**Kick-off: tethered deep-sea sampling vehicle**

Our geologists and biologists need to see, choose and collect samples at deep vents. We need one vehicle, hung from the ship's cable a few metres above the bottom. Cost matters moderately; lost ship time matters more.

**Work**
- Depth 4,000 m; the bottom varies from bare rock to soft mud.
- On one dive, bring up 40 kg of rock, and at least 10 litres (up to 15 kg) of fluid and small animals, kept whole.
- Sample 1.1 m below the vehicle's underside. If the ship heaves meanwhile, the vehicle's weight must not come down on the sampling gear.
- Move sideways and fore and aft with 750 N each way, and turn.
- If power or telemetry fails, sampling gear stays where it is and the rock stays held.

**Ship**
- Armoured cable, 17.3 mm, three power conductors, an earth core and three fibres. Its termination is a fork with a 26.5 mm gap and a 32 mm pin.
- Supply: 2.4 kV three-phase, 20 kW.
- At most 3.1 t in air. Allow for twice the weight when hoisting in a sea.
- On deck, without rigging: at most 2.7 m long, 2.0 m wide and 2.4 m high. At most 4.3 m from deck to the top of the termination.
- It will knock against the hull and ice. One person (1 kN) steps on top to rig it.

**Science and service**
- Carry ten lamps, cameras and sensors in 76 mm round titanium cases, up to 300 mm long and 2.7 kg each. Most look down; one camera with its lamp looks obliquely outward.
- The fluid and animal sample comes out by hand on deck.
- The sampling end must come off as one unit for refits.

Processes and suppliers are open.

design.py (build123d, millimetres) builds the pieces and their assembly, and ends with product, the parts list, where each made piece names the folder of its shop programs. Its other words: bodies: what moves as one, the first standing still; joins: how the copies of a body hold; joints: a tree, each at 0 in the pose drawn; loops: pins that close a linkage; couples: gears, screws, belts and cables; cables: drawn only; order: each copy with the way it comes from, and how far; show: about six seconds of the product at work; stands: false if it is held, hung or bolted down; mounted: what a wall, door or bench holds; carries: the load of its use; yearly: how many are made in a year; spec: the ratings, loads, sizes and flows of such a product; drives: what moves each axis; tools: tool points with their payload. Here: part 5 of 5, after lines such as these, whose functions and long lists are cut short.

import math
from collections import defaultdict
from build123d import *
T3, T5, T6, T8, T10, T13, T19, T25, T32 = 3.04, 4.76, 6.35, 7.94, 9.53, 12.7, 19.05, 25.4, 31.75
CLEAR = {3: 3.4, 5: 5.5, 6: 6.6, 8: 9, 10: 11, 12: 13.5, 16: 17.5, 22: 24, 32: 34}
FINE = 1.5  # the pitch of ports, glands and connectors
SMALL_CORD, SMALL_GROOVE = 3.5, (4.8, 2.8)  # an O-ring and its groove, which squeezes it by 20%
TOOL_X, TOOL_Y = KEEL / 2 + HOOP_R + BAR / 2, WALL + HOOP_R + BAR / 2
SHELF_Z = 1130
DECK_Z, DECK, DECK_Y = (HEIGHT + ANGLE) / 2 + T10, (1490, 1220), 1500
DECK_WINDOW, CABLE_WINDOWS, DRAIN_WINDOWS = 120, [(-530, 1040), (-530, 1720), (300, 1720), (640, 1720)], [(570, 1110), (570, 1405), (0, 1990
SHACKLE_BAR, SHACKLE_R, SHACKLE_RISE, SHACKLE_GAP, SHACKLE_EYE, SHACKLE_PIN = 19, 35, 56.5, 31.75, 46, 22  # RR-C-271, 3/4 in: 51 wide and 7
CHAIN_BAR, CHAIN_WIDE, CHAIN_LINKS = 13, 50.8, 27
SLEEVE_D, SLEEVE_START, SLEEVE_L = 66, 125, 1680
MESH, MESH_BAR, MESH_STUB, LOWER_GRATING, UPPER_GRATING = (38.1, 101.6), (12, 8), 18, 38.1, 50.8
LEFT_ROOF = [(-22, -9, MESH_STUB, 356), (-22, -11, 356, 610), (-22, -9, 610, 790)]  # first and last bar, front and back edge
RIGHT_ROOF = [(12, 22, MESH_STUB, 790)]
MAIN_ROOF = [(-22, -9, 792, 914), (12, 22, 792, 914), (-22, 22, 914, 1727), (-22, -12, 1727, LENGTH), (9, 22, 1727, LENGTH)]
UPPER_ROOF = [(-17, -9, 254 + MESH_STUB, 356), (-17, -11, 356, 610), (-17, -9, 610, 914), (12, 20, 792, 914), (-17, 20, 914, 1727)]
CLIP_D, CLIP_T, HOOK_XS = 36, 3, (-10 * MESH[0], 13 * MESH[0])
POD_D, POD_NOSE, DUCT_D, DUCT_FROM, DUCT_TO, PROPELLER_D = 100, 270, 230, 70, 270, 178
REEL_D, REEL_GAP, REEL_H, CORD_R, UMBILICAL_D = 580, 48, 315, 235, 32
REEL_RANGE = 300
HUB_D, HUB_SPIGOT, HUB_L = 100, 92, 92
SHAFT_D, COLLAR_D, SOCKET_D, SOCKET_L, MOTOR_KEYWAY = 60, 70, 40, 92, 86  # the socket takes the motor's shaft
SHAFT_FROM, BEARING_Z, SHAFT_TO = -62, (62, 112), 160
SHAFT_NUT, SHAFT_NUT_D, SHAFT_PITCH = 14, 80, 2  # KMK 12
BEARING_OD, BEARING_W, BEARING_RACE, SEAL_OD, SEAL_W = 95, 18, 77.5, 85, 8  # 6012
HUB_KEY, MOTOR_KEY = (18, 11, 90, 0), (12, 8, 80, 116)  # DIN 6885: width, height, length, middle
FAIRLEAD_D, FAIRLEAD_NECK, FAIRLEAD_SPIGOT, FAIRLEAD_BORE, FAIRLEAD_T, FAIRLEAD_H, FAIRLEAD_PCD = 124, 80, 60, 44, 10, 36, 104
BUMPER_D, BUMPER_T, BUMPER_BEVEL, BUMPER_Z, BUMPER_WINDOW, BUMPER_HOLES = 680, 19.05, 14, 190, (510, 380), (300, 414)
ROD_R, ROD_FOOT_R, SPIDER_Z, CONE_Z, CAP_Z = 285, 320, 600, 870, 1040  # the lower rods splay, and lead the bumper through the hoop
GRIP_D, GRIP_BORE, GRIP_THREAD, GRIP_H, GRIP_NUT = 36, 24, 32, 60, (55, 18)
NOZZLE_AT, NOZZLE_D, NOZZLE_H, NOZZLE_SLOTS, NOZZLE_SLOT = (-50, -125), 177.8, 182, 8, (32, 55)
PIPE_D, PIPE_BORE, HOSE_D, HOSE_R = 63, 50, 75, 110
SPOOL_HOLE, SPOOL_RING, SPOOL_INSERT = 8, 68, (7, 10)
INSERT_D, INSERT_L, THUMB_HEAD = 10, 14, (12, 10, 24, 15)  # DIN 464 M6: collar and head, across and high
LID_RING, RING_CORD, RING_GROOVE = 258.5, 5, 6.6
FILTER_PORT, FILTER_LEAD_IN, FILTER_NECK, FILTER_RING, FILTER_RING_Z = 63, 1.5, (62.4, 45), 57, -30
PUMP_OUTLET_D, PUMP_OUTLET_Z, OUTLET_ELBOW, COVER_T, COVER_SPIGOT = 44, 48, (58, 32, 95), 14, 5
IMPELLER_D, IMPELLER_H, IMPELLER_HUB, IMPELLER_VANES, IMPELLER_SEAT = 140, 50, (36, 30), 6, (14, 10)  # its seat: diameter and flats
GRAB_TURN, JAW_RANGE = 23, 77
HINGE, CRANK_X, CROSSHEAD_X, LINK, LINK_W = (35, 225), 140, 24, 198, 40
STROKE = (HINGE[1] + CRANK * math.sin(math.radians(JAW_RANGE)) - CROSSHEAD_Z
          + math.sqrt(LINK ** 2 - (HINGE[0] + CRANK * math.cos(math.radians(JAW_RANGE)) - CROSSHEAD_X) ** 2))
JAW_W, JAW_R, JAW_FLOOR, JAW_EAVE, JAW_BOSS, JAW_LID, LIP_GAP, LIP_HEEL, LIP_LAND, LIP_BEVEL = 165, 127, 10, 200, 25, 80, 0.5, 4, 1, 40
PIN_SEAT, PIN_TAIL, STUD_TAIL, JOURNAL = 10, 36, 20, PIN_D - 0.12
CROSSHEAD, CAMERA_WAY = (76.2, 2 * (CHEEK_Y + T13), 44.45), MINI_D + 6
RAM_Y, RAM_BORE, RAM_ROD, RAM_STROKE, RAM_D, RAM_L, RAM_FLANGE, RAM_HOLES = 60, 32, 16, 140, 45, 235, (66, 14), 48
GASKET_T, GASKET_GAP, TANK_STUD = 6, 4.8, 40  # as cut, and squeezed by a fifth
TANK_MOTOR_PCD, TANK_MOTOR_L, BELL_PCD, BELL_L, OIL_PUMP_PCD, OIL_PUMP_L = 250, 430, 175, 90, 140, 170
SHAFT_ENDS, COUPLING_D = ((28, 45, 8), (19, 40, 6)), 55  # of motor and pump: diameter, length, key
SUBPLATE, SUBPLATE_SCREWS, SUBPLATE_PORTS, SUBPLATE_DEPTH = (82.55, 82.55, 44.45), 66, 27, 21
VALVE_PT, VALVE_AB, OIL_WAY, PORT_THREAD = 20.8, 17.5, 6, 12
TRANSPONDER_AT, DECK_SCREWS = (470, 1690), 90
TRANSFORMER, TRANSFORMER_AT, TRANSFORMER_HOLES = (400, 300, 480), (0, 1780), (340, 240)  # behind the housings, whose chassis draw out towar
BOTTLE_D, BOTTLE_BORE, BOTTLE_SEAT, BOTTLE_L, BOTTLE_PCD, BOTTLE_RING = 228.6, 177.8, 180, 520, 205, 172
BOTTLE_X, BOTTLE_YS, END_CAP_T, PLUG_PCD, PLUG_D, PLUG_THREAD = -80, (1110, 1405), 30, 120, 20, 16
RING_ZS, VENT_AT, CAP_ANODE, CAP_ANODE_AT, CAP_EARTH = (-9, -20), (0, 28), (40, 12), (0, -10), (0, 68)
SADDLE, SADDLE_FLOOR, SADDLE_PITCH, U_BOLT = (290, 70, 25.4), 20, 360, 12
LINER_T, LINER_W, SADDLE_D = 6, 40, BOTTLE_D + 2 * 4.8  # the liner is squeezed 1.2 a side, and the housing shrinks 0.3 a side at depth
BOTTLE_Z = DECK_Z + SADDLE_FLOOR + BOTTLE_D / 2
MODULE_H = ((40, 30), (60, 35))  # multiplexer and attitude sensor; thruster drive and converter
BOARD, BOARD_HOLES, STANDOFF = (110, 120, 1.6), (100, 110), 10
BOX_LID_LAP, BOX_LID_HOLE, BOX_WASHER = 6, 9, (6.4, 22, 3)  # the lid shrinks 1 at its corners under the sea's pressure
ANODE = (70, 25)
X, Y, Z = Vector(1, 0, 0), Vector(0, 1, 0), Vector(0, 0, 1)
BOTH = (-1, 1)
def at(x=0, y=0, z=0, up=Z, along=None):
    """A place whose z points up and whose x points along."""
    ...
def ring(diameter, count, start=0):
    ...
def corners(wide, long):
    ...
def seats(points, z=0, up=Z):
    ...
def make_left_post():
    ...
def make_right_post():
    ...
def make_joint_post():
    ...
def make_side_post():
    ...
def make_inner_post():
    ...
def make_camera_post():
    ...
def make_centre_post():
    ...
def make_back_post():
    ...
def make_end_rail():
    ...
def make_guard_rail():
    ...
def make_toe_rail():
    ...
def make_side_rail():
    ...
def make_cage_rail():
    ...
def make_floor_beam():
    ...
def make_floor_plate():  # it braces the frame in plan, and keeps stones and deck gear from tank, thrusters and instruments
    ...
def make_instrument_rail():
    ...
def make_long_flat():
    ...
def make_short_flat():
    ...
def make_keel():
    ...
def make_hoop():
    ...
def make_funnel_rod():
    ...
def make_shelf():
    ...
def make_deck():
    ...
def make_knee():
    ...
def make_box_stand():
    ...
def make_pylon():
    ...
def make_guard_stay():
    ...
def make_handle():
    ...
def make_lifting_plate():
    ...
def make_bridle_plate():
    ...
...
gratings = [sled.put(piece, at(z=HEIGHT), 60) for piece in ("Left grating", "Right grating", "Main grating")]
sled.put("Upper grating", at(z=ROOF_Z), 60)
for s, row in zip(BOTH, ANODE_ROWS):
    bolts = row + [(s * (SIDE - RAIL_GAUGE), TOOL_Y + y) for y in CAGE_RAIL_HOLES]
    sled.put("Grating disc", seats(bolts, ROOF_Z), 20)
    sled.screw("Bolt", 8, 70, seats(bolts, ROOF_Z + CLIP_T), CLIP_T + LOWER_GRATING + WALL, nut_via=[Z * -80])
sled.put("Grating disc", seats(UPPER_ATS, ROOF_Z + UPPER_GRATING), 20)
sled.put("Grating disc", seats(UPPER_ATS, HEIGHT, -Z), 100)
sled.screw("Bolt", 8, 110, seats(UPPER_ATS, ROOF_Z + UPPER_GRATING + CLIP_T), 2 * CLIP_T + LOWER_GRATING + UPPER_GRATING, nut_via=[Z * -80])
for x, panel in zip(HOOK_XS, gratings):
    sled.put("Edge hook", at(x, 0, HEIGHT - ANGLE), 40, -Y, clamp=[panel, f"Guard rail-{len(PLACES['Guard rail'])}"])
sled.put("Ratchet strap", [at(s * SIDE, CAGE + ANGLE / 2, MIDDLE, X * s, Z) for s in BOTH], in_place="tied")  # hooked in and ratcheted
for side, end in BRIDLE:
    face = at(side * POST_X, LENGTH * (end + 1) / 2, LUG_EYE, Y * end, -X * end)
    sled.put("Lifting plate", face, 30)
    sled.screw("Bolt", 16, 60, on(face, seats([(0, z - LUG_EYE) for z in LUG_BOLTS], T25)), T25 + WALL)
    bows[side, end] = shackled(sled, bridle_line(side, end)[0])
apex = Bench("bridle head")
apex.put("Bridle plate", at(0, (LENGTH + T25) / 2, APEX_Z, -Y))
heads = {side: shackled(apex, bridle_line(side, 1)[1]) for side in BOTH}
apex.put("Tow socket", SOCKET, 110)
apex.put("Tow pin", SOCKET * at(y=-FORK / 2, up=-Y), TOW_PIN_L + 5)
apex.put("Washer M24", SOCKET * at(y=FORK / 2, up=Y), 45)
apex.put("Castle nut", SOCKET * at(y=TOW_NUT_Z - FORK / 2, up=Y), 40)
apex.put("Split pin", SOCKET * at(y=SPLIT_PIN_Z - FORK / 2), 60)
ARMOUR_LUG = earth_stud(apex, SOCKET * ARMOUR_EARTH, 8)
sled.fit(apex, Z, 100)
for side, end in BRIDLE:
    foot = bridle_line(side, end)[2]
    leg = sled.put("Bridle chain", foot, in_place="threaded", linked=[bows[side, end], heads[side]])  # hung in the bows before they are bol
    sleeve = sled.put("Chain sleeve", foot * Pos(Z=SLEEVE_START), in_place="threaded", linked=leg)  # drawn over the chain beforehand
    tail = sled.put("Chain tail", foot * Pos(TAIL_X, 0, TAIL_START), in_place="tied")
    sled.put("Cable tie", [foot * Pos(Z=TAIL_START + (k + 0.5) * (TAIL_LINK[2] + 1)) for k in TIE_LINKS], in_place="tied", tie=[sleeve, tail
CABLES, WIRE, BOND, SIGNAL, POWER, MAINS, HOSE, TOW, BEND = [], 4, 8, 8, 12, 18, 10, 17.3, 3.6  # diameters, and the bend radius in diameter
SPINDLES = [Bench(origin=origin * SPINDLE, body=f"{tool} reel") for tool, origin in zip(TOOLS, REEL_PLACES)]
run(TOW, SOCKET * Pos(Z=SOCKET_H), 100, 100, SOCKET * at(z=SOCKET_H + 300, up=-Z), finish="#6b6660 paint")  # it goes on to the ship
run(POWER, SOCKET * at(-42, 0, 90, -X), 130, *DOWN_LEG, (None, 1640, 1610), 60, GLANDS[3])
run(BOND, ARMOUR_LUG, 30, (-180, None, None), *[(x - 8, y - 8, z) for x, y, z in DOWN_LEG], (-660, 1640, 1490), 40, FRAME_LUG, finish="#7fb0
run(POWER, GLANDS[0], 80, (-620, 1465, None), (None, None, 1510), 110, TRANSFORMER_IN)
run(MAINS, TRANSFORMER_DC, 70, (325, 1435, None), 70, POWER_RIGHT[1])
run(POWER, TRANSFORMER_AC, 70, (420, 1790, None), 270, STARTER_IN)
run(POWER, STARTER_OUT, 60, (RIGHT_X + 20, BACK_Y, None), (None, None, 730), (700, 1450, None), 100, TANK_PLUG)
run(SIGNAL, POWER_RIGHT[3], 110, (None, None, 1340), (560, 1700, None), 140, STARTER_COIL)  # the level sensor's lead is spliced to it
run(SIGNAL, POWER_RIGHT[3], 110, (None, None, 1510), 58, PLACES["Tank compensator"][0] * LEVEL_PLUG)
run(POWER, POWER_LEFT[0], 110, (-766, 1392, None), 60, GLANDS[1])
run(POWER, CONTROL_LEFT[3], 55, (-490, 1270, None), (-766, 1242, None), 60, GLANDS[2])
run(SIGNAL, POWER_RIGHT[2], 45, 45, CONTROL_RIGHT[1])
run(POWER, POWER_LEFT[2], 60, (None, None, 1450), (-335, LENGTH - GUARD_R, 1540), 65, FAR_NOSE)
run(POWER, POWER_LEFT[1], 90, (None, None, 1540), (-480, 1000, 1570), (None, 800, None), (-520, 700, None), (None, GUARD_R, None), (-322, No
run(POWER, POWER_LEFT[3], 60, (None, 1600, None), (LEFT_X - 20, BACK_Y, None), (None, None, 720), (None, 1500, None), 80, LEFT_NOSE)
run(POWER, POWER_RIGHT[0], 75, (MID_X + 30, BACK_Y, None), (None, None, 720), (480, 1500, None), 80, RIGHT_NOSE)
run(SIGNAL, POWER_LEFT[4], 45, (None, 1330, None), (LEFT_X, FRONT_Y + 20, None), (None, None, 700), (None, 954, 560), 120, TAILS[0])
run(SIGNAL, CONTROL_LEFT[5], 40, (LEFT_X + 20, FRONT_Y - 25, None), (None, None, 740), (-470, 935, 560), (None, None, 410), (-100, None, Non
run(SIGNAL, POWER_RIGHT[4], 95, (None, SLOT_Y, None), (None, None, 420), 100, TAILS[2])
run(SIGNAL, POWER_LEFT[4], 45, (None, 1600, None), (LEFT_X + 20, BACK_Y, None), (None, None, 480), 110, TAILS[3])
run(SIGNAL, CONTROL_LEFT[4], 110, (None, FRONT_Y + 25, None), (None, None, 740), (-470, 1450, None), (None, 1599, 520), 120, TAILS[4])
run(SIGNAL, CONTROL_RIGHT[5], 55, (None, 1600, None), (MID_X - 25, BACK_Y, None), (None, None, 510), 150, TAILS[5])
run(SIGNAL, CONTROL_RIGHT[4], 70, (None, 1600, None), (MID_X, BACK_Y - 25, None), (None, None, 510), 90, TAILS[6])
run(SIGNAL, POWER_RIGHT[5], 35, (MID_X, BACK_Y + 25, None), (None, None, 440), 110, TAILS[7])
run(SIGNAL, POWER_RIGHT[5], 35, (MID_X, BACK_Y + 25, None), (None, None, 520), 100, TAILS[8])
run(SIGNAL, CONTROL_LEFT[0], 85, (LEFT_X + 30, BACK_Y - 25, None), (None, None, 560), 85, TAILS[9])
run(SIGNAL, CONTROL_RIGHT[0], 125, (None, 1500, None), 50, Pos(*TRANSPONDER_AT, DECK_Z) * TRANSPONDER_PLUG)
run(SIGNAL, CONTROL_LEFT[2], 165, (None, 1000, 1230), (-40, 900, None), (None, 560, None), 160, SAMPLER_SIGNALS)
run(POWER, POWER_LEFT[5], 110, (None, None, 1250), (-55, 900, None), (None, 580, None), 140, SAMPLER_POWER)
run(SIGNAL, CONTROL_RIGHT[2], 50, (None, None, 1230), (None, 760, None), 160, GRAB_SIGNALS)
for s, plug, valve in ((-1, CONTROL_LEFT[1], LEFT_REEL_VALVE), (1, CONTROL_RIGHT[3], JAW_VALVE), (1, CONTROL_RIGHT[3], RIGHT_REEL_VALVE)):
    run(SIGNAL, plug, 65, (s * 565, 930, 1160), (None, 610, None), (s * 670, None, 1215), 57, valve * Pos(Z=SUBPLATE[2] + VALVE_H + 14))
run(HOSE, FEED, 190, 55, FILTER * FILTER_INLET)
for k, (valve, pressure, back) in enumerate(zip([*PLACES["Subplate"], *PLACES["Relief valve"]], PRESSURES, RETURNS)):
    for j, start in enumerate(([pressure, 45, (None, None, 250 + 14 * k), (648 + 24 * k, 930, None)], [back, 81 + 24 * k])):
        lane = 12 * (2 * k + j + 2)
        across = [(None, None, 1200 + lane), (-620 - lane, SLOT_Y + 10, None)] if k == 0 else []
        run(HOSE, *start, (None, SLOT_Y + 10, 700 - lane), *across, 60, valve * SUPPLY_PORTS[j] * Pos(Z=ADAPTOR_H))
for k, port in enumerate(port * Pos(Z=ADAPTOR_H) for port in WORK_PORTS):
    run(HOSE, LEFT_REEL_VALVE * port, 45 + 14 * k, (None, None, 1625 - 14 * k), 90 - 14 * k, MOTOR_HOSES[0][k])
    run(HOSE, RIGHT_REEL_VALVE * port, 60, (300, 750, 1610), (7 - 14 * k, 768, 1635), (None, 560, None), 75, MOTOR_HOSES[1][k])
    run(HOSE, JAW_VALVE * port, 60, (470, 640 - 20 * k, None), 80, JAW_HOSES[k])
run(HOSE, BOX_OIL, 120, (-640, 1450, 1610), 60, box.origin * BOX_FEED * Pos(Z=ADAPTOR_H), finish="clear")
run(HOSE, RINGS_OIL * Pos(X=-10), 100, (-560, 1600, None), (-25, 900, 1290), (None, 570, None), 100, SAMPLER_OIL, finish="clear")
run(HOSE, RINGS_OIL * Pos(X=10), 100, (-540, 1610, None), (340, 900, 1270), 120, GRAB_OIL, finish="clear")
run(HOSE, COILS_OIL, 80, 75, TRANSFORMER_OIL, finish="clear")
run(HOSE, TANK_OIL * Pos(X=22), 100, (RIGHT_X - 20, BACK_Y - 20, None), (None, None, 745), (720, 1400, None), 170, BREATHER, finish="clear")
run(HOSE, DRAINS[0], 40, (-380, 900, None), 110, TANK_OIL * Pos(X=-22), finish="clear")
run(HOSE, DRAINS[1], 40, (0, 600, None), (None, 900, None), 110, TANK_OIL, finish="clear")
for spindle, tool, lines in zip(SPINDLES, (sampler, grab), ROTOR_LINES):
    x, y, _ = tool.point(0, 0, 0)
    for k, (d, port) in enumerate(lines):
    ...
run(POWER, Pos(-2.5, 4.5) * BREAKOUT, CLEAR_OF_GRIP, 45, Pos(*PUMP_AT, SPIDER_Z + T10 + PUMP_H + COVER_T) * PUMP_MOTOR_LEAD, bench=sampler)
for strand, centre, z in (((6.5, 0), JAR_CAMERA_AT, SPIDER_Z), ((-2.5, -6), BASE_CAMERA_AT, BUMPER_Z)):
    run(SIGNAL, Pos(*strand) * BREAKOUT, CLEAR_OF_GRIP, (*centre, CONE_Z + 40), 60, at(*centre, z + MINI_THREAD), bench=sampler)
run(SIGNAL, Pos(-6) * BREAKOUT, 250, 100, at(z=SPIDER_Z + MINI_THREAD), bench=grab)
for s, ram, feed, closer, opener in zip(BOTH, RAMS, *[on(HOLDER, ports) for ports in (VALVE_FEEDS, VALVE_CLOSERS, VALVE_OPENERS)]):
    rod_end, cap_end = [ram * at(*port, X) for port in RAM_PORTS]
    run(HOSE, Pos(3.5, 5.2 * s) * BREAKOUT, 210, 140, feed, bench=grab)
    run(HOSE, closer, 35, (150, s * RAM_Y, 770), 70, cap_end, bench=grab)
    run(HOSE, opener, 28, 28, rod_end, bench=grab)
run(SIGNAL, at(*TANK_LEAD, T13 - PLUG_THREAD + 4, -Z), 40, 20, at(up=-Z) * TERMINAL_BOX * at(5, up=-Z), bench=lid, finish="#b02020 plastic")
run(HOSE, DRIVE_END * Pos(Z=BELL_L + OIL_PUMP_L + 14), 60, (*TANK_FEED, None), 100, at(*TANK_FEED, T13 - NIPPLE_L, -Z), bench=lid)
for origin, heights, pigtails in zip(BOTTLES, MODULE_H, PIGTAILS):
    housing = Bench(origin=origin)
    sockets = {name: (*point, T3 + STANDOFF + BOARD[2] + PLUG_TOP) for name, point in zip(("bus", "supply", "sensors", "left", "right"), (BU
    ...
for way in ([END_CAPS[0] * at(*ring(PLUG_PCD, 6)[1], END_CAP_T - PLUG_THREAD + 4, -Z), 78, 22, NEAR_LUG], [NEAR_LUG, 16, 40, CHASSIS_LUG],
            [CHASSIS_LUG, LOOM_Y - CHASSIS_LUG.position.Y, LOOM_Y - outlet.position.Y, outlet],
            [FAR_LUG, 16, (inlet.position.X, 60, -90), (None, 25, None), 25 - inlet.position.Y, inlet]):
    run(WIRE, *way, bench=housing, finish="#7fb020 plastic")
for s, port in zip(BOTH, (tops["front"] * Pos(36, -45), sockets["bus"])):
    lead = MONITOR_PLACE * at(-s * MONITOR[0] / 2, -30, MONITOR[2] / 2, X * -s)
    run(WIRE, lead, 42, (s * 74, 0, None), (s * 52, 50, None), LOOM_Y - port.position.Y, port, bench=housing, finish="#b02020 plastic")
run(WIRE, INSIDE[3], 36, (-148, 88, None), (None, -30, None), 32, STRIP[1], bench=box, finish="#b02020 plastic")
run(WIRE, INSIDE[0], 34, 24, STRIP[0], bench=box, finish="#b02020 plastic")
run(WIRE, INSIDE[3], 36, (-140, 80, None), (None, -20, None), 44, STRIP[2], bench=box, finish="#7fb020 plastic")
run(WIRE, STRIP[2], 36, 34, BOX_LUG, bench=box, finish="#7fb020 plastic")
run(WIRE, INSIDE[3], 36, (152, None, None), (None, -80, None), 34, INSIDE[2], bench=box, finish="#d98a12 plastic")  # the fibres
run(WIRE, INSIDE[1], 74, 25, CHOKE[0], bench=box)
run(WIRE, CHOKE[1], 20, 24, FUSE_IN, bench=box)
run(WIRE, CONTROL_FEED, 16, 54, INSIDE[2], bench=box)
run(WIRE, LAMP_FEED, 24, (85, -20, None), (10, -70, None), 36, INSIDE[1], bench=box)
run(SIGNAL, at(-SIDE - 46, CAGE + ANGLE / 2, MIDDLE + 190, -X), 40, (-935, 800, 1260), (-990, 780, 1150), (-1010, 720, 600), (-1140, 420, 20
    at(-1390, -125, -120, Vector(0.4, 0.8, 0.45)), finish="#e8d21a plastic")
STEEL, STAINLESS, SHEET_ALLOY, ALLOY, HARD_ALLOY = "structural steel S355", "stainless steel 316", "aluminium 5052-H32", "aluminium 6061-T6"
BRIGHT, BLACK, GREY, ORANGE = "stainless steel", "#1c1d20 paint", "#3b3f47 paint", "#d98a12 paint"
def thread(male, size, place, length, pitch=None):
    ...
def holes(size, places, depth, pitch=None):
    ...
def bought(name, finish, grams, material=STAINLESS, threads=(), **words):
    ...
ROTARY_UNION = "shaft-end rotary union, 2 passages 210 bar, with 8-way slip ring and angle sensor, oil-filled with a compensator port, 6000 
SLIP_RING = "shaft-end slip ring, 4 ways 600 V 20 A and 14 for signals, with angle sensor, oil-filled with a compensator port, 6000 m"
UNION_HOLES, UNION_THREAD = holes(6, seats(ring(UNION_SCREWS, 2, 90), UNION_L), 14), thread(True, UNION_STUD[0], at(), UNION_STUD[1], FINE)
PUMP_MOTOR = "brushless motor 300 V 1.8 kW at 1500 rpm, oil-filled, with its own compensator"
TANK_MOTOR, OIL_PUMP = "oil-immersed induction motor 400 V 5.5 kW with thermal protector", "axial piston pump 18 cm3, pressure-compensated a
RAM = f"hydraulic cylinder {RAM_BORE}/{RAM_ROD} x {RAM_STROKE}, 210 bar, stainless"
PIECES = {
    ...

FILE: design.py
    "Union rotor": bought(ROTARY_UNION, BRIGHT, 1500, threads=[UNION_THREAD, *holes(14, ROTOR_OIL, PORT_THREAD)]),
    "Slip ring": bought(SLIP_RING, BRIGHT, 1900, threads=UNION_HOLES),
    "Slip ring rotor": bought(SLIP_RING, BRIGHT, 1200, threads=[UNION_THREAD]),
    "Buffer": bought("rubber docking buffer 150 x 80 with M8 inserts", "black rubber", 1100, "rubber NR", holes(8, seats(ring(FAIRLEAD_PCD, 4, 45)), 20)),
    "Umbilical grip": bought("potted umbilical termination 32 mm, 20 kN", BRIGHT, 600, threads=[thread(True, GRIP_D, at(), GRIP_THREAD, FINE)]),
    "Umbilical socket": bought("potted umbilical termination 32 mm with eye, 20 kN", BRIGHT, 1100),
    "Pump motor": bought(PUMP_MOTOR, "#8d8d88 paint", 5300, ALLOY),
    "Pump motor shaft": bought(PUMP_MOTOR, BRIGHT, 170, threads=[thread(True, 10, at(z=2 - IMPELLER_DROP - IMPELLER_HUB[1]), 16)]),
    "Ram": bought(RAM, BRIGHT, 2100),
    "Ram rod": bought(RAM, "chrome", 650, threads=[thread(True, 12, at(z=-RAM_DROP - 20), CROSSHEAD[2] - 2)]),
    "Holding valve": bought("dual overcentre valve 130 bar, with ports for two cylinders", BRIGHT, 2300),
    "Offset bend": bought("PVC offset bend 63 mm, flanged", "white plastic", 380, "PVC"),
    "Inlet elbow": bought("PVC elbow 63 mm, flanged", "white plastic", 330, "PVC"),
    "Outlet elbow": bought("PVC elbow 44 mm", "#8d8d88 plastic", 80, "PVC"),
    "Suction hose": bought("suction hose 63 mm bore", "#9aa6c8 plastic", 520, "TPU"),
    "Hose clip": bought("hose clip 75 mm with thumb screw", BRIGHT, 19, flexible=True),
    "Lid O-ring": {"bought": f"ORING {LID_RING}x{RING_CORD}", "material": "rubber NBR"},
    **{piece: {"bought": f"ORING {bore}x{SMALL_CORD}", "material": "rubber NBR"} for piece, bore in (("Filter O-ring", FILTER_RING), ("Bend O-ring", SPOOL_RING))},
    "Bottle O-ring": {"bought": f"ORING {BOTTLE_RING}x{RING_CORD}", "material": "rubber NBR"},
    "Bottle liner": bought("rubber strip 40 x 6, 740 long", "black rubber", 210, "rubber EPDM"),
    "Box seal": bought(f"O-ring cord {SMALL_CORD} mm NBR, vulcanised endless", "black rubber", 14, "rubber NBR"),
    "Bonded seal": bought("bonded seal M12, 12.7 x 19 x 1.5", BRIGHT, 2),

    "Grommet": bought(f"rubber grommet for a hole of {DECK_WINDOW}", "black rubber", 60, "rubber EPDM"),
    "Tank motor": bought(TANK_MOTOR, GREY, 56600, "cast iron",
                         holes(12, seats(ring(TANK_MOTOR_PCD, 4), 0, -Z), 24) + holes(10, seats(ring(BELL_PCD, 4, 45), TANK_MOTOR_L), 22)),
    "Tank motor shaft": bought(TANK_MOTOR, "steel", 1400, "steel C45"),
    "Coupling": bought("jaw coupling 24/28, 60 N m, bored 28 and 19", "steel", 900, "steel C45",
                       [thread(False, 8, seat, (COUPLING_D - end[0]) / 2) for seat, end in zip(COUPLING_SCREWS, SHAFT_ENDS)]),
    "Bell housing": bought("bell housing 200 x 90", "aluminium", 1800, "aluminium A356", holes(10, seats(ring(OIL_PUMP_PCD, 2), BELL_L), 20)),
    "Oil filter": bought("sandwich pressure filter 10 micron with check valve and clogging indicator, 210 bar", "aluminium", 1200, ALLOY),
    "Oil pump": bought(OIL_PUMP, BLACK, 10700, "cast iron"),
    "Oil pump rotor": bought(OIL_PUMP, "steel", 1300, "alloy steel 42CrMo4"),
    "Valve": bought("subsea 4/3 proportional valve ISO 4401-03, A and B to tank at rest, 24 V 1.2 A", "#7c8085 paint", 2000),
    "Relief valve": bought("relief valve 120 bar", "#a01c28 paint", 1100,
                           threads=holes(6, seats(ring(SUBPLATE_SCREWS, 2, 90), 0, -Z), 14) + holes(14, SUPPLY_PORTS, PORT_THREAD)),
    **{piece: bought(f"{name}, M14 x 1.5 with captive seal", BRIGHT, grams, threads=[thread(True, 14, at(), PORT_THREAD - 2)])
       for piece, name, grams in (("Adaptor", "dash-4 flare adaptor", 40), ("Through adaptor", "dash-4 flare union for a tank wall", 55), ("Port plug", "screw plug DIN 908", 20))},
    **{piece: bought(f"spring compensator {words}", BLACK, grams, "acetal (POM)", holes(10, seats(ring(DECK_SCREWS, 2), 0, -Z), 24))
       for piece, words, grams in (("Compensator", "2.7 l, 0.5 bar", 6500), ("Transformer compensator", "8 l, 0.5 bar", 15000),
                                   ("Tank compensator", "16 l, 0.5 bar, with level sensor 5 V", 26000))},
    "Transponder": bought("acoustic transponder 24 V, 6000 m", "#d8c020 paint", 9000, ALLOY, holes(10, seats(ring(DECK_SCREWS, 2), 0, -Z), 24)),
    "Transformer": bought("oil-filled subsea transformer 2.4 kV to 400 V and 300 V DC, 30 kVA, fused outputs", GREY, 195000, threads=holes(12, seats(corners(*TRANSFORMER_HOLES), 0, -Z), 24)),
    "Motor starter": bought("oil-filled soft starter and contactor 400 V 5.5 kW, 24 V coil, with earth-leakage trip and its own compensator", GREY, 9000, ALLOY,
                            holes(10, seats(ring(DECK_SCREWS, 2), 0, -Z), 24)),
    "U-bolt": bought("U-bolt M12, 238 inside", BRIGHT, 620,
                     threads=[thread(True, 12, at(x, 0, DECK_Z - BOTTLE_Z + 20), T10 + 40) for x, _ in ring(SADDLE_D + U_BOLT, 2)]),
    **{piece: bought(f"keyed bulkhead connector M20 x 1.5 with its plug, 6000 m, {ways}", "black rubber", 160, threads=[thread(True, PLUG_D, at(), PLUG_THREAD - 4, FINE)])
       for piece, ways in zip(PLUG_SHELLS, ("16 ways 5 A", "4 ways 25 A", "4 ways 600 V 20 A and 5 for signals", "2 optical fibres and 2 ways 15 A", "4 ways 600 V 80 A"))},
    "Loom socket": bought("keyed rack connector with its plug, mixed power, signal and optical contacts", "black plastic", 60, "PBT-GF30"),
    "Gland": bought("oil-tight cable gland M20 x 1.5, for cables of 8 to 13", BRIGHT, 60, threads=[thread(True, PLUG_D, at(), 8, FINE)]),
    "Standoff": bought("hexagon pillar M3 x 10, male and female", "brass", 2, "brass C360", [thread(True, 3, at(), 6), thread(False, 3, at(z=STANDOFF), 7)]),
    "Fibre multiplexer": bought("fibre-optic video and data multiplexer 24 V 12 W, with a fuse for each port", "aluminium", 450, ALLOY),
    "Attitude sensor": bought("heading, pitch and roll sensor 24 V 2 W", "#a01c28 paint", 350, ALLOY),
    "Thruster drive": bought("five-channel brushless motor drive 300 V 15 A, with a settable limit on its total current", BLACK, 1100, ALLOY),
    "Converter": bought("DC converter 300 V to 24 V 600 W, with input fuse", "aluminium", 700, ALLOY),
    "Insulation monitor": bought("two-channel insulation monitor for 300 V DC and 400 V AC, 24 V 2 W, RS-485", "black plastic", 120, "PC"),
    "Toroid": bought("toroidal choke 24 V 25 A", "#d8c9a0 plastic", 1900, "copper"),
    "Toothed washer": bought("toothed lock washer DIN 6798 A M5", BRIGHT, 0.3),
    "Toothed washer M8": bought("toothed lock washer DIN 6798 A M8", BRIGHT, 0.8),
    "Earth lug": bought("tinned ring terminal M5 for 6 to 10 mm2", "#c4c6c8 paint", 3, "copper"),
    "Bond lug": bought("tinned tube lug M8 for 16 mm2, with glue-lined heat-shrink boot", "#c4c6c8 paint", 18, "copper"),
    "Terminal strip": bought("shrouded terminal strip 6-way 3 kV 30 A", "black plastic", 120, "bakelite"),
    "Lamp": bought("LED lamp 24 V 40 W, 6000 m", BLACK, 900, "titanium grade 2"),
    "Camera": bought("HD video camera 24 V 10 W, 6000 m", BLACK, 2400, "titanium grade 2"),
    "Altimeter": bought("acoustic altimeter 24 V 2 W, 6000 m", BLACK, 1400, "titanium grade 2"),
    "CTD": bought("conductivity, temperature and depth sensor 24 V 3 W", "white plastic", 2700, "titanium grade 2"),
    "Redox probe": bought("redox and turbidity probe 24 V 1 W", "white plastic", 1500, "titanium grade 2"),
    "Tool camera": bought("miniature video camera with ring light 24 V 5 W, 6000 m", BLACK, 380, "titanium grade 2", [thread(True, 16, at(z=MINI_THREAD), MINI_THREAD)]),
}
for piece, planned in {"Reel shaft": [thread(True, SHAFT_D, at(z=-HUB_L / 2), 14, SHAFT_PITCH), thread(True, SHAFT_D, at(z=SHAFT_TO), 31, SHAFT_PITCH)],
                       "Pivot pin": [thread(True, 16, at(z=-PIN_SEAT), PIN_TAIL - PIN_SEAT)],
                       "Crosshead": holes(16, [seat * Pos(Z=-PIN_SEAT - 3) for seat in CROSSHEAD_SEATS], PIN_TAIL - PIN_SEAT)}.items():
    PIECES[piece]["threads"] = planned


def copies(piece, shape):
    return [place * shape for place in PLACES[piece]]


if __name__ == "__main__":
    assembly = Compound(children=[
        *copies("Left post", make_left_post()),  # Left post
        *copies("Right post", make_right_post()),  # Right post
        *copies("Joint post", make_joint_post()),  # Joint post
        *copies("Side post", make_side_post()),  # Side post
        *copies("Inner post", make_inner_post()),  # Inner post
        *copies("Centre post", make_centre_post()),  # Centre post
        *copies("Back post", make_back_post()),  # Back post
        *copies("End rail", make_end_rail()),  # End rail
        *copies("Guard rail", make_guard_rail()),  # Guard rail
        *copies("Toe rail", make_toe_rail()),  # Toe rail
        *copies("Side rail", make_side_rail()),  # Side rail
        *copies("Cage rail", make_cage_rail()),  # Cage rail
        *copies("Floor beam", make_floor_beam()),  # Floor beam
        *copies("Floor plate", make_floor_plate()),  # Floor plate
        *copies("Instrument rail", make_instrument_rail()),  # Instrument rail
        *copies("Camera post", make_camera_post()),  # Camera post
        *copies("Long flat", make_long_flat()),  # Long flat
        *copies("Short flat", make_short_flat()),  # Short flat
        *copies("Keel", make_keel()),  # Keel
        *copies("Hoop", make_hoop()),  # Hoop
        *copies("Funnel rod", make_funnel_rod()),  # Funnel rod
        *copies("Shelf", make_shelf()),  # Shelf
        *copies("Deck", make_deck()),  # Deck
        *copies("Knee", make_knee()),  # Knee
        *copies("Box stand", make_box_stand()),  # Box stand
        *copies("Guard stay", make_guard_stay()),  # Guard stay
        *copies("Bridle plate", make_bridle_plate()),  # Bridle plate
        *copies("Pylon", make_pylon()),  # Pylon
        *copies("Tank shell", make_tank_shell()),  # Tank shell
        *copies("Tank end", make_tank_end()),  # Tank end
        *copies("Tank flange", make_tank_flange()),  # Tank flange
        *copies("Tank lid", make_tank_lid()),  # Tank lid
        *copies("Tank leg", make_tank_leg()),  # Tank leg
        *copies("Tank stretcher", make_tank_stretcher()),  # Tank stretcher
        *copies("Handle", make_handle()),  # Handle
        *copies("Lifting plate", make_lifting_plate()),  # Lifting plate
        *copies("Reel flange", make_reel_flange()),  # Reel flange
        *copies("Reel drum", make_reel_drum()),  # Reel drum
        *copies("Reel hub", make_reel_hub()),  # Reel hub
        *copies("Reel shaft", make_reel_shaft()),  # Reel shaft
        *copies("Inner spacer", make_inner_spacer()),  # Inner spacer
        *copies("Outer spacer", make_outer_spacer()),  # Outer spacer
        *copies("Pedestal", make_pedestal()),  # Pedestal
        *copies("Pedestal foot", make_pedestal_foot()),  # Pedestal foot
        *copies("Union stay", make_union_stay()),  # Union stay
        *copies("Sampler base", make_sampler_base()),  # Sampler base
        *copies("Nozzle", make_nozzle()),  # Nozzle
        *copies("Intake pipe", make_intake_pipe()),  # Intake pipe
        *copies("Sampler foot", make_sampler_foot()),  # Sampler foot
        *copies("Crosshead", make_crosshead()),  # Crosshead
        *copies("Jaw cheek", make_jaw_cheek()),  # Jaw cheek
        *copies("Jaw shell", make_jaw_shell()),  # Jaw shell
        *copies("Jaw lip", make_jaw_lip()),  # Jaw lip
        *copies("Jaw lid", make_jaw_lid()),  # Jaw lid
        *copies("Jaw link", make_jaw_link()),  # Jaw link
        *copies("Pivot pin", make_pivot_pin()),  # Pivot pin
        *copies("Crank stud", make_crank_stud()),  # Crank stud
        *copies("Grab tray", make_grab_tray()),  # Grab tray
        *copies("Lower rod", make_lower_rod()),  # Lower rod
        *copies("Upper rod", make_upper_rod()),  # Upper rod
        *copies("Grab spider", make_grab_spider()),  # Grab spider
        *copies("Head end", make_head_end()),  # Head end
        *copies("Head side", make_head_side()),  # Head side
        *copies("Head brace", make_head_brace()),  # Head brace
        *copies("Near guard", make_near_guard()),  # Near guard
        *copies("Far guard", make_far_guard()),  # Far guard
        *copies("Chassis", make_chassis()),  # Chassis
        *copies("Cone plate", make_cone_plate()),  # Cone plate
        *copies("Cone rib", make_cone_rib()),  # Cone rib
        *copies("Cone cap", make_cone_cap()),  # Cone cap
        *copies("Pump spider", make_pump_spider()),  # Pump spider
        *copies("Valve panel", make_valve_panel()),  # Valve panel
        *copies("Bearing housing", make_bearing_housing()),  # Bearing housing
        *copies("Pump casing", make_pump_casing()),  # Pump casing
        *copies("Pump cover", make_pump_cover()),  # Pump cover
        *copies("Subplate", make_subplate()),  # Subplate
        *copies("Manifold", make_manifold()),  # Manifold
        *copies("Heat shoe", make_heat_shoe()),  # Heat shoe
        *copies("Junction box", make_junction_box()),  # Junction box
        *copies("Bottle", make_bottle()),  # Bottle
        *copies("End cap", make_end_cap()),  # End cap
        *copies("Fairlead", make_fairlead()),  # Fairlead
        *copies("Pivot bush", make_pivot_bush()),  # Pivot bush
        *copies("Bumper", make_bumper()),  # Bumper
        *copies("Bottle saddle", make_bottle_saddle()),  # Bottle saddle

        *copies("Instrument clamp", make_instrument_clamp()),  # Instrument clamp
        *copies("Jar floor", make_jar_floor()),  # Jar floor
        *copies("Jar", make_jar()),  # Jar
        *copies("Jar collar", make_jar_collar()),  # Jar collar
        *copies("Jar lid", make_jar_lid()),  # Jar lid
        *copies("Box lid", make_box_lid()),  # Box lid
        *copies("Impeller", make_impeller()),  # Impeller
        *copies("Filter tube", make_filter_tube()),  # Filter tube
        *copies("Outlet bend", make_outlet_bend()),  # Outlet bend
        *copies("Tank pad", make_tank_pad()),  # Tank pad
        *copies("Tank gasket", make_tank_gasket()),  # Tank gasket
        *copies("Controller board", make_controller_board()),  # Controller board
        *copies("Fuse board", make_fuse_board()),  # Fuse board
        *copies("Keeper plate", make_keeper_plate()),  # Keeper plate
        *copies("Keeper bar", make_keeper_bar()),  # Keeper bar
        *copies("Stop dog", make_stop_dog()),  # Stop dog
        *copies("Stop boss", make_stop_boss()),  # Stop boss
        *copies("Fairlead pad", make_fairlead_pad()),  # Fairlead pad
        *copies("Sampler sole", make_sampler_sole()),  # Sampler sole
        *copies("Jar dog", make_jar_dog()),  # Jar dog
        *copies("Chassis yoke", make_chassis_yoke()),  # Chassis yoke
        *copies("Washer M6", make_ring(*WASHER[6])),  # Washer M6
        *copies("Washer M24", make_ring(*WASHER[24])),  # Washer M24
        *copies("Left grating", grating(LEFT_ROOF, LOWER_GRATING)),  # Left grating
        *copies("Right grating", grating(RIGHT_ROOF, LOWER_GRATING)),  # Right grating
        *copies("Main grating", grating(MAIN_ROOF, LOWER_GRATING, stubs=False)),  # Main grating
        *copies("Upper grating", grating(UPPER_ROOF, UPPER_GRATING)),  # Upper grating
        *copies("Grating disc", make_ring(CLEAR[8], CLIP_D, CLIP_T)),  # Grating disc
        *copies("Large washer M8", make_ring(*LARGE_WASHER[8])),  # Large washer M8
        *copies("Large washer M12", make_ring(*LARGE_WASHER[12])),  # Large washer M12
        *copies("Lid washer", make_ring(*BOX_WASHER)),  # Lid washer
        *copies("Thumb screw M6x20", make_thumb_screw(20)),  # Thumb screw M6x20
        *copies("Thumb screw M6x30", make_thumb_screw(30)),  # Thumb screw M6x30
        *copies("Thread insert", make_ring(6, INSERT_D, INSERT_L)),  # Thread insert
        *copies("Heat-set insert", make_heat_set_insert()),  # Heat-set insert
        *copies("Shoulder screw", make_shoulder_screw()),  # Shoulder screw
        *copies("Spring plunger", make_spring_plunger()),  # Spring plunger
        *copies("Grip nut", make_plain_nut(GRIP_D, *GRIP_NUT)),  # Grip nut
        *copies("Edge hook", make_edge_hook()),  # Edge hook
        *copies("Ratchet strap", make_strap()),  # Ratchet strap
        *copies("Shackle", make_shackle()),  # Shackle
        *copies("Shackle bolt", make_bolt(SHACKLE_PIN, SHACKLE_BOLT)),  # Shackle bolt
        *copies("Shackle nut", make_shackle_nut()),  # Shackle nut
        *copies("Tow pin", make_tow_pin()),  # Tow pin
        *copies("Castle nut", make_castle_nut()),  # Castle nut
        *copies("Split pin", make_split_pin()),  # Split pin
        *copies("Bridle chain", make_bridle_chain()),  # Bridle chain
        *copies("Chain tail", make_chain_tail()),  # Chain tail
        *copies("Chain sleeve", make_ring(CHAIN_WIDE, SLEEVE_D, SLEEVE_L)),  # Chain sleeve
        *copies("Cable tie", make_cable_tie()),  # Cable tie
        *copies("Tow socket", make_tow_socket()),  # Tow socket
        *copies("Anode", make_ring(CLEAR[8], *ANODE)),  # Anode
        *copies("Cap anode", make_ring(CLEAR[6], *CAP_ANODE)),  # Cap anode
        *copies("Thruster", make_thruster()),  # Thruster
        *copies("Propeller", make_propeller()),  # Propeller
        *copies("Duct band", make_ring(DUCT_D, DUCT_D + 1.6, 25)),  # Duct band
        *copies("Bearing outer", make_ring(BEARING_RACE, BEARING_OD, BEARING_W)),  # Bearing outer
        *copies("Bearing inner", make_ring(SHAFT_D, BEARING_RACE - 0.04, BEARING_W)),  # Bearing inner
        *copies("Lip seal", make_ring(COLLAR_D - 0.4, SEAL_OD, SEAL_W)),  # Lip seal
        *copies("Shaft nut", make_shaft_nut()),  # Shaft nut
        *copies("Hub key", make_key(HUB_KEY)),  # Hub key
        *copies("Reel motor", make_reel_motor()),  # Reel motor
        *copies("Reel motor output", make_reel_motor_output()),  # Reel motor output
        *copies("Rotary union", make_union("grab")),  # Rotary union
        *copies("Union rotor", make_union_rotor("grab")),  # Union rotor
        *copies("Slip ring", make_union("suction")),  # Slip ring
        *copies("Slip ring rotor", make_union_rotor("suction")),  # Slip ring rotor
        *copies("Buffer", make_buffer()),  # Buffer
        *copies("Umbilical grip", make_umbilical_grip()),  # Umbilical grip
        *copies("Umbilical socket", make_umbilical_socket()),  # Umbilical socket
        *copies("Pump motor", make_pump_motor()),  # Pump motor
        *copies("Pump motor shaft", make_pump_motor_shaft()),  # Pump motor shaft
        *copies("Ram", make_ram()),  # Ram
        *copies("Ram rod", make_ram_rod()),  # Ram rod
        *copies("Holding valve", make_holding_valve()),  # Holding valve
        *copies("Offset bend", make_offset_bend()),  # Offset bend
        *copies("Inlet elbow", make_inlet_elbow()),  # Inlet elbow
        *copies("Outlet elbow", make_outlet_elbow()),  # Outlet elbow
        *copies("Suction hose", make_suction_hose()),  # Suction hose
        *copies("Hose clip", make_ring(HOSE_D, HOSE_D + 1.4, 14)),  # Hose clip
        *copies("Lid O-ring", make_o_ring(LID_RING)),  # Lid O-ring
        *copies("Filter O-ring", make_o_ring(FILTER_RING, SMALL_CORD)),  # Filter O-ring
        *copies("Bend O-ring", make_o_ring(SPOOL_RING, SMALL_CORD)),  # Bend O-ring
        *copies("Bottle O-ring", make_o_ring(BOTTLE_RING)),  # Bottle O-ring
        *copies("Bottle liner", make_ring(BOTTLE_D, BOTTLE_D + 2 * LINER_T, LINER_W)),  # Bottle liner
        *copies("Box seal", make_box_seal()),  # Box seal
        *copies("Bonded seal", make_ring(*BONDED_SEAL)),  # Bonded seal
        *copies("Grommet", make_grommet()),  # Grommet
        *copies("Tank motor", make_tank_motor()),  # Tank motor
        *copies("Tank motor shaft", make_tank_motor_shaft()),  # Tank motor shaft
        *copies("Coupling", make_coupling()),  # Coupling
        *copies("Bell housing", make_bell_housing()),  # Bell housing
        *copies("Oil filter", make_oil_filter()),  # Oil filter
        *copies("Oil pump", make_oil_pump()),  # Oil pump
        *copies("Oil pump rotor", make_oil_pump_rotor()),  # Oil pump rotor
        *copies("Valve", make_valve()),  # Valve
        *copies("Relief valve", make_relief_valve()),  # Relief valve
        *copies("Adaptor", make_adaptor()),  # Adaptor
        *copies("Through adaptor", make_through_adaptor()),  # Through adaptor
        *copies("Port plug", make_port_plug()),  # Port plug
        *copies("Compensator", make_compensator(*SMALL_COMPENSATOR)),  # Compensator
        *copies("Transformer compensator", make_compensator(*MIDDLE_COMPENSATOR)),  # Transformer compensator
        *copies("Tank compensator", make_tank_compensator()),  # Tank compensator
        *copies("Transponder", make_transponder()),  # Transponder
        *copies("Transformer", make_transformer()),  # Transformer
        *copies("Motor starter", make_starter()),  # Motor starter
        *copies("U-bolt", make_u_bolt()),  # U-bolt
        *copies("Bulkhead plug", make_plug("Bulkhead plug")),  # Bulkhead plug
        *copies("Link plug", make_plug("Link plug")),  # Link plug
        *copies("Motor plug", make_plug("Motor plug")),  # Motor plug
        *copies("Fibre plug", make_plug("Fibre plug")),  # Fibre plug
        *copies("Power plug", make_plug("Power plug")),  # Power plug
        *copies("Loom socket", make_loom_socket()),  # Loom socket
        *copies("Gland", make_gland()),  # Gland
        *copies("Standoff", make_standoff()),  # Standoff
        *copies("Fibre multiplexer", make_module(MODULE_H[0][0])),  # Fibre multiplexer
        *copies("Attitude sensor", make_module(MODULE_H[0][1])),  # Attitude sensor
        *copies("Thruster drive", make_module(MODULE_H[1][0])),  # Thruster drive
        *copies("Converter", make_module(MODULE_H[1][1])),  # Converter
        *copies("Insulation monitor", make_insulation_monitor()),  # Insulation monitor
        *copies("Toroid", make_toroid()),  # Toroid
        *copies("Toothed washer", make_ring(*TOOTHED_WASHER[5])),  # Toothed washer
        *copies("Toothed washer M8", make_ring(*TOOTHED_WASHER[8])),  # Toothed washer M8
        *copies("Earth lug", make_lug(5)),  # Earth lug
        *copies("Bond lug", make_lug(8)),  # Bond lug
        *copies("Terminal strip", make_terminal_strip()),  # Terminal strip
        *copies("Lamp", make_instrument("Lamp")),  # Lamp
        *copies("Camera", make_instrument("Camera")),  # Camera
        *copies("Altimeter", make_instrument("Altimeter")),  # Altimeter
        *copies("CTD", make_instrument("CTD")),  # CTD
        *copies("Redox probe", make_instrument("Redox probe")),  # Redox probe
        *copies("Tool camera", make_tool_camera()),  # Tool camera
        *copies("Bolt M8x25", make_bolt(8, 25)),  # Bolt M8x25
        *copies("Bolt M8x40", make_bolt(8, 40)),  # Bolt M8x40
        *copies("Bolt M8x50", make_bolt(8, 50)),  # Bolt M8x50
        *copies("Bolt M8x70", make_bolt(8, 70)),  # Bolt M8x70
        *copies("Bolt M8x110", make_bolt(8, 110)),  # Bolt M8x110
        *copies("Bolt M10x30", make_bolt(10, 30)),  # Bolt M10x30
        *copies("Bolt M12x30", make_bolt(12, 30)),  # Bolt M12x30
        *copies("Bolt M12x35", make_bolt(12, 35)),  # Bolt M12x35
        *copies("Bolt M12x40", make_bolt(12, 40)),  # Bolt M12x40
        *copies("Bolt M12x45", make_bolt(12, 45)),  # Bolt M12x45
        *copies("Bolt M12x50", make_bolt(12, 50)),  # Bolt M12x50
        *copies("Bolt M12x75", make_bolt(12, 75)),  # Bolt M12x75
        *copies("Bolt M16x50", make_bolt(16, 50)),  # Bolt M16x50
        *copies("Bolt M16x60", make_bolt(16, 60)),  # Bolt M16x60
        *copies("Button screw M8x16", make_button_screw(8, 16)),  # Button screw M8x16
        *copies("Button screw M10x35", make_button_screw(10, 35)),  # Button screw M10x35
        *copies("Nut M5", make_nut(5)),  # Nut M5
        *copies("Nut M8", make_nut(8)),  # Nut M8
        *copies("Nut M10", make_nut(10)),  # Nut M10
        *copies("Nut M12", make_nut(12)),  # Nut M12
        *copies("Nut M16", make_nut(16)),  # Nut M16
        *copies("Screw M3x6", make_screw(3, 6)),  # Screw M3x6
        *copies("Screw M3x8", make_screw(3, 8)),  # Screw M3x8
        *copies("Screw M3x12", make_screw(3, 12)),  # Screw M3x12
        *copies("Screw M5x8", make_screw(5, 8)),  # Screw M5x8
        *copies("Screw M5x12", make_screw(5, 12)),  # Screw M5x12
        *copies("Screw M5x45", make_screw(5, 45)),  # Screw M5x45
        *copies("Screw M5x50", make_screw(5, 50)),  # Screw M5x50
        *copies("Screw M6x12", make_screw(6, 12)),  # Screw M6x12
        *copies("Screw M6x16", make_screw(6, 16)),  # Screw M6x16
        *copies("Screw M6x20", make_screw(6, 20)),  # Screw M6x20
        *copies("Screw M6x25", make_screw(6, 25)),  # Screw M6x25
        *copies("Screw M6x35", make_screw(6, 35)),  # Screw M6x35
        *copies("Screw M6x45", make_screw(6, 45)),  # Screw M6x45
        *copies("Screw M6x70", make_screw(6, 70)),  # Screw M6x70
        *copies("Screw M8x12", make_screw(8, 12)),  # Screw M8x12
        *copies("Screw M8x25", make_screw(8, 25)),  # Screw M8x25
        *copies("Screw M8x45", make_screw(8, 45)),  # Screw M8x45
        *copies("Screw M8x100", make_screw(8, 100)),  # Screw M8x100
        *copies("Screw M8x120", make_screw(8, 120)),  # Screw M8x120
        *copies("Screw M10x30", make_screw(10, 30)),  # Screw M10x30
        *copies("Screw M12x40", make_screw(12, 40)),  # Screw M12x40
        *copies("Set screw M8x12", make_set_screw(8, 12)),  # Set screw M8x12
        *copies("Stud M8x40", make_stud(8, TANK_STUD)),  # Stud M8x40
        *copies("Stud M12x50", make_stud(12, 50)),  # Stud M12x50
    ])

CORD_RATIO = math.radians(CORD_R)
product = {
    "name": "Tethered deep-sea sampling vehicle",
    "yearly": 1,
    "pieces": PIECES,

    "bodies": dict(BODIES),
    "joins": JOINS,
    "joints": [
        *[{"name": f"{tool} reel", "type": "hinge", "on": "frame", "moves": f"{tool} reel", "at": spindle.point(0, 0, BEARING_Z[1]), "axis": spindle.way(-Z),
           "range": [0, REEL_RANGE]} for tool, spindle in zip(TOOLS, SPINDLES)],
        *[{"name": f"{tool} lift", "type": "cord", "on": "frame", "moves": body, "at": [s * TOOL_X, TOOL_Y, SHELF_Z], "axis": [0, 0, -1],
           "range": [0, REEL_RANGE * CORD_RATIO]} for tool, s, body in zip(TOOLS, BOTH, (sampler.body, grab.body))],
        {"name": "pump", "type": "hinge", "on": sampler.body, "moves": "impeller", "at": rotor.point(0, 0, 0), "axis": [0, 0, 1]},
        {"name": "oil pump", "type": "hinge", "on": "frame", "moves": "oil pump", "at": lid.point(0, 0, -TANK_MOTOR_L), "axis": [1, 0, 0]},
        {"name": "jaw rams", "type": "slide", "on": "grab", "moves": "crosshead", "at": grab.point(0, RAM_Y, SPIDER_Z), "axis": [0, 0, 1], "range": [0, round(STROKE, 1) - 0.1]},
        *[{"name": f"{hand} jaw", "type": "hinge", "on": "grab", "moves": f"{hand} jaw", "at": grab.point(s * HINGE[0], 0, HINGE[1]), "axis": grab.way(-Y * s),
           "range": [0, JAW_RANGE]} for hand, s in JAW_SIDES.items()],
        *[{"name": name, "type": "hinge", "on": "crosshead", "moves": name, "at": high, "axis": grab.way(Y)} for name, (_, high, _) in LINK_PINS.items()],
        *[{"name": name, "type": "hinge", "on": "frame", "moves": name, "at": centre, "axis": axis} for name, (_, _, centre, axis) in THRUSTERS.items()],
    ],
    "loops": [{"between": [name, jaw], "at": low, "axis": grab.way(Y)} for name, (jaw, _, low) in LINK_PINS.items()],
    "couples": [{"follows": f"{tool} lift", "drive": f"{tool} reel", "ratio": CORD_RATIO, "drum": f"Reel flange-{2 * k}"}  # it winds on the drum between the flanges
                for k, tool in enumerate(TOOLS, 1)],
    "drives": [  # hydraulic ones are rated at the pump's 100 bar, less the hoses' loss, and peak at the relief valve's 120
        *[{"joint": f"{tool} reel", "by": [f"Reel motor-{k}", f"Reel motor output-{k}"], "rated": 700, "peak": 840, "speed": 50, "brake": True} for k, tool in enumerate(TOOLS, 1)],
        {"joint": "pump", "by": ["Pump motor-1", "Pump motor shaft-1"], "rated": 11, "peak": 16, "speed": 9000},
        {"joint": "oil pump", "by": ["Tank motor-1", "Tank motor shaft-1"], "rated": 36, "peak": 80, "speed": 8700},
        # Both rams push together, and their holding valve is the brake
        {"joint": "jaw rams", "by": ["Ram-1", "Ram rod-1"], "rated": 16000, "peak": 19000, "speed": 50, "brake": True},
        *[{"joint": name, "by": [case, propeller], "rated": 14, "peak": 18, "speed": 10800} for name, (case, propeller, _, _) in THRUSTERS.items()],
    ],
    "tools": [{"on": "Jaw lip-1", "at": grab.point(0, 0, JAW_FLOOR), "payload_kg": 40},
              {"on": "Nozzle-1", "at": sampler.point(*NOZZLE_AT, BUMPER_Z - NOZZLE_H), "payload_kg": 15}],
    # Supply rails (the main contactor, the insulation monitor and the stop buttons that open it are on the ship):
    #   2.4 kV three-phase, 5 A at peak: tow cable, terminal strip in the junction box, transformer (20 of its 30 kVA at peak)
    #   400 V three-phase, 11 A: transformer, motor starter (it limits the start to 30 A), tank motor; the pump gives up to 26 l/min at 100 bar,
    #     through filter, check valve and manifold; a reel takes 4.5 l/min, and the jaws 5
    #   300 V DC, 40 A at peak, as the motor drive cuts thrust at 38 A: transformer to the power housing by the 80 A plug, for the motor drive (four thrusters of 10 A rated and 13 A peak,
    #     the suction pump of 6.5 A and 10 A) and, on a fuse of its own, the converter
    #   24 V DC, 25 A: converter, choke, fuse board with its surge diode; fused 15 A back to the lamps' controller and 10 A to the control housing
    # Earth: the tow cable's armour is bonded to the frame by a wire of 16 mm2, and its earth core goes to the lug in the junction box; a core of each
    #   power lead carries it on, and in the power housing it lands on both caps and the chassis. The monitor there watches the 300 V rail and, by the
    #   power plug's fourth way, the star point of the 400 V; on a leak its word opens the ship's contactor.
    # Every output of a controller board has a fuse of 2 A that resets itself; each sensor has a fused 5 V regulator of its own and a clamped input.
    #   So a wet lead takes out one coil, lamp or sensor only.
    # Power housing: each motor has a cable for its phases and Hall sensors, the pump's through its slip ring; its controller board switches five lamps
    #   of 1.7 A and the motor starter's coil, so that the oil pump runs only when the pilot wants it, and reads the tank compensator's level.
    # Control housing: its controller board pulses six valve coils of 1.2 A, three at a time (two reels, jaws), and reads the reels' angle
    #   sensors; cameras, altimeter, CTD, redox probe, transponder and attitude sensor take 24 V from the multiplexer, which sends their data
    #   through the fibre plug and up the tow cable.
    # Reel brakes are let off by their motors' oil. Without power or telemetry the oil pump stops, the valves centre, the brakes close and the jaws
    #   stay locked; the holding valve lets off what passes 130 bar in the rams as the sled comes up.
    # The grab's umbilical holds two hoses and a camera lead, the sampler's its motor cable and two camera leads; they meet the frame at the
    #   rotary union and the slip ring on the reels' shafts.
    "cables": CABLES,
    "order": ORDER,
    "stands": False,  # at work it hangs from the ship's cable; on deck it stands on its bottom rails
    "mounted": ["Tow socket-1"],
    "show": [
        {"move": {"near thruster": 720, "far thruster": 720, "left thruster": 720, "right thruster": 720, "oil pump": 720}, "light": True, "seconds": 1, "steady": True},
        {"move": {"grab reel": 220, "jaw rams": 130}, "seconds": 1.5},
        {"move": {"jaw rams": 0}, "seconds": 0.8},
        {"move": {"grab reel": 0, "suction reel": 220}, "seconds": 1.5},
        {"move": {"pump": 1080}, "seconds": 0.8, "steady": True},
        {"move": {"suction reel": 0}, "seconds": 1.2},
    ],
    "carries": [{"on": ["Jaw lip-1", "Jaw lip-2"], "newtons": 400}, {"on": ["Jar floor-1"], "newtons": 150}],  # 40 kg of rock, and a full canister
    "spec": {
        "grams": 2800000,  # in air
        "volts": 2400, "watts": 20000, "ip": 68,
        "flows": [{"of": "sea water", "bar": 0.5, "bore": PUMP_OUTLET_D - 6, "in": sampler.point(*NOZZLE_AT, BUMPER_Z - NOZZLE_H + NOZZLE_SLOT[1] + 10),
                   "out": pump.point(*(OUTFALL * Pos(OUTLET_ELBOW[2] - 5, 0, OUTLET_ELBOW[0])).position)}],
        "work": [{"drive": "jaw rams", "by": "fluid", "out": "left jaw", "travel": JAW_RANGE, "newtons": 750000, "rated": 16000}],
        "loads": [{"joint": "grab reel", "newton_metres": 700}, {"in": "Tank shell-1", "bar": 0.7}],
    },
}
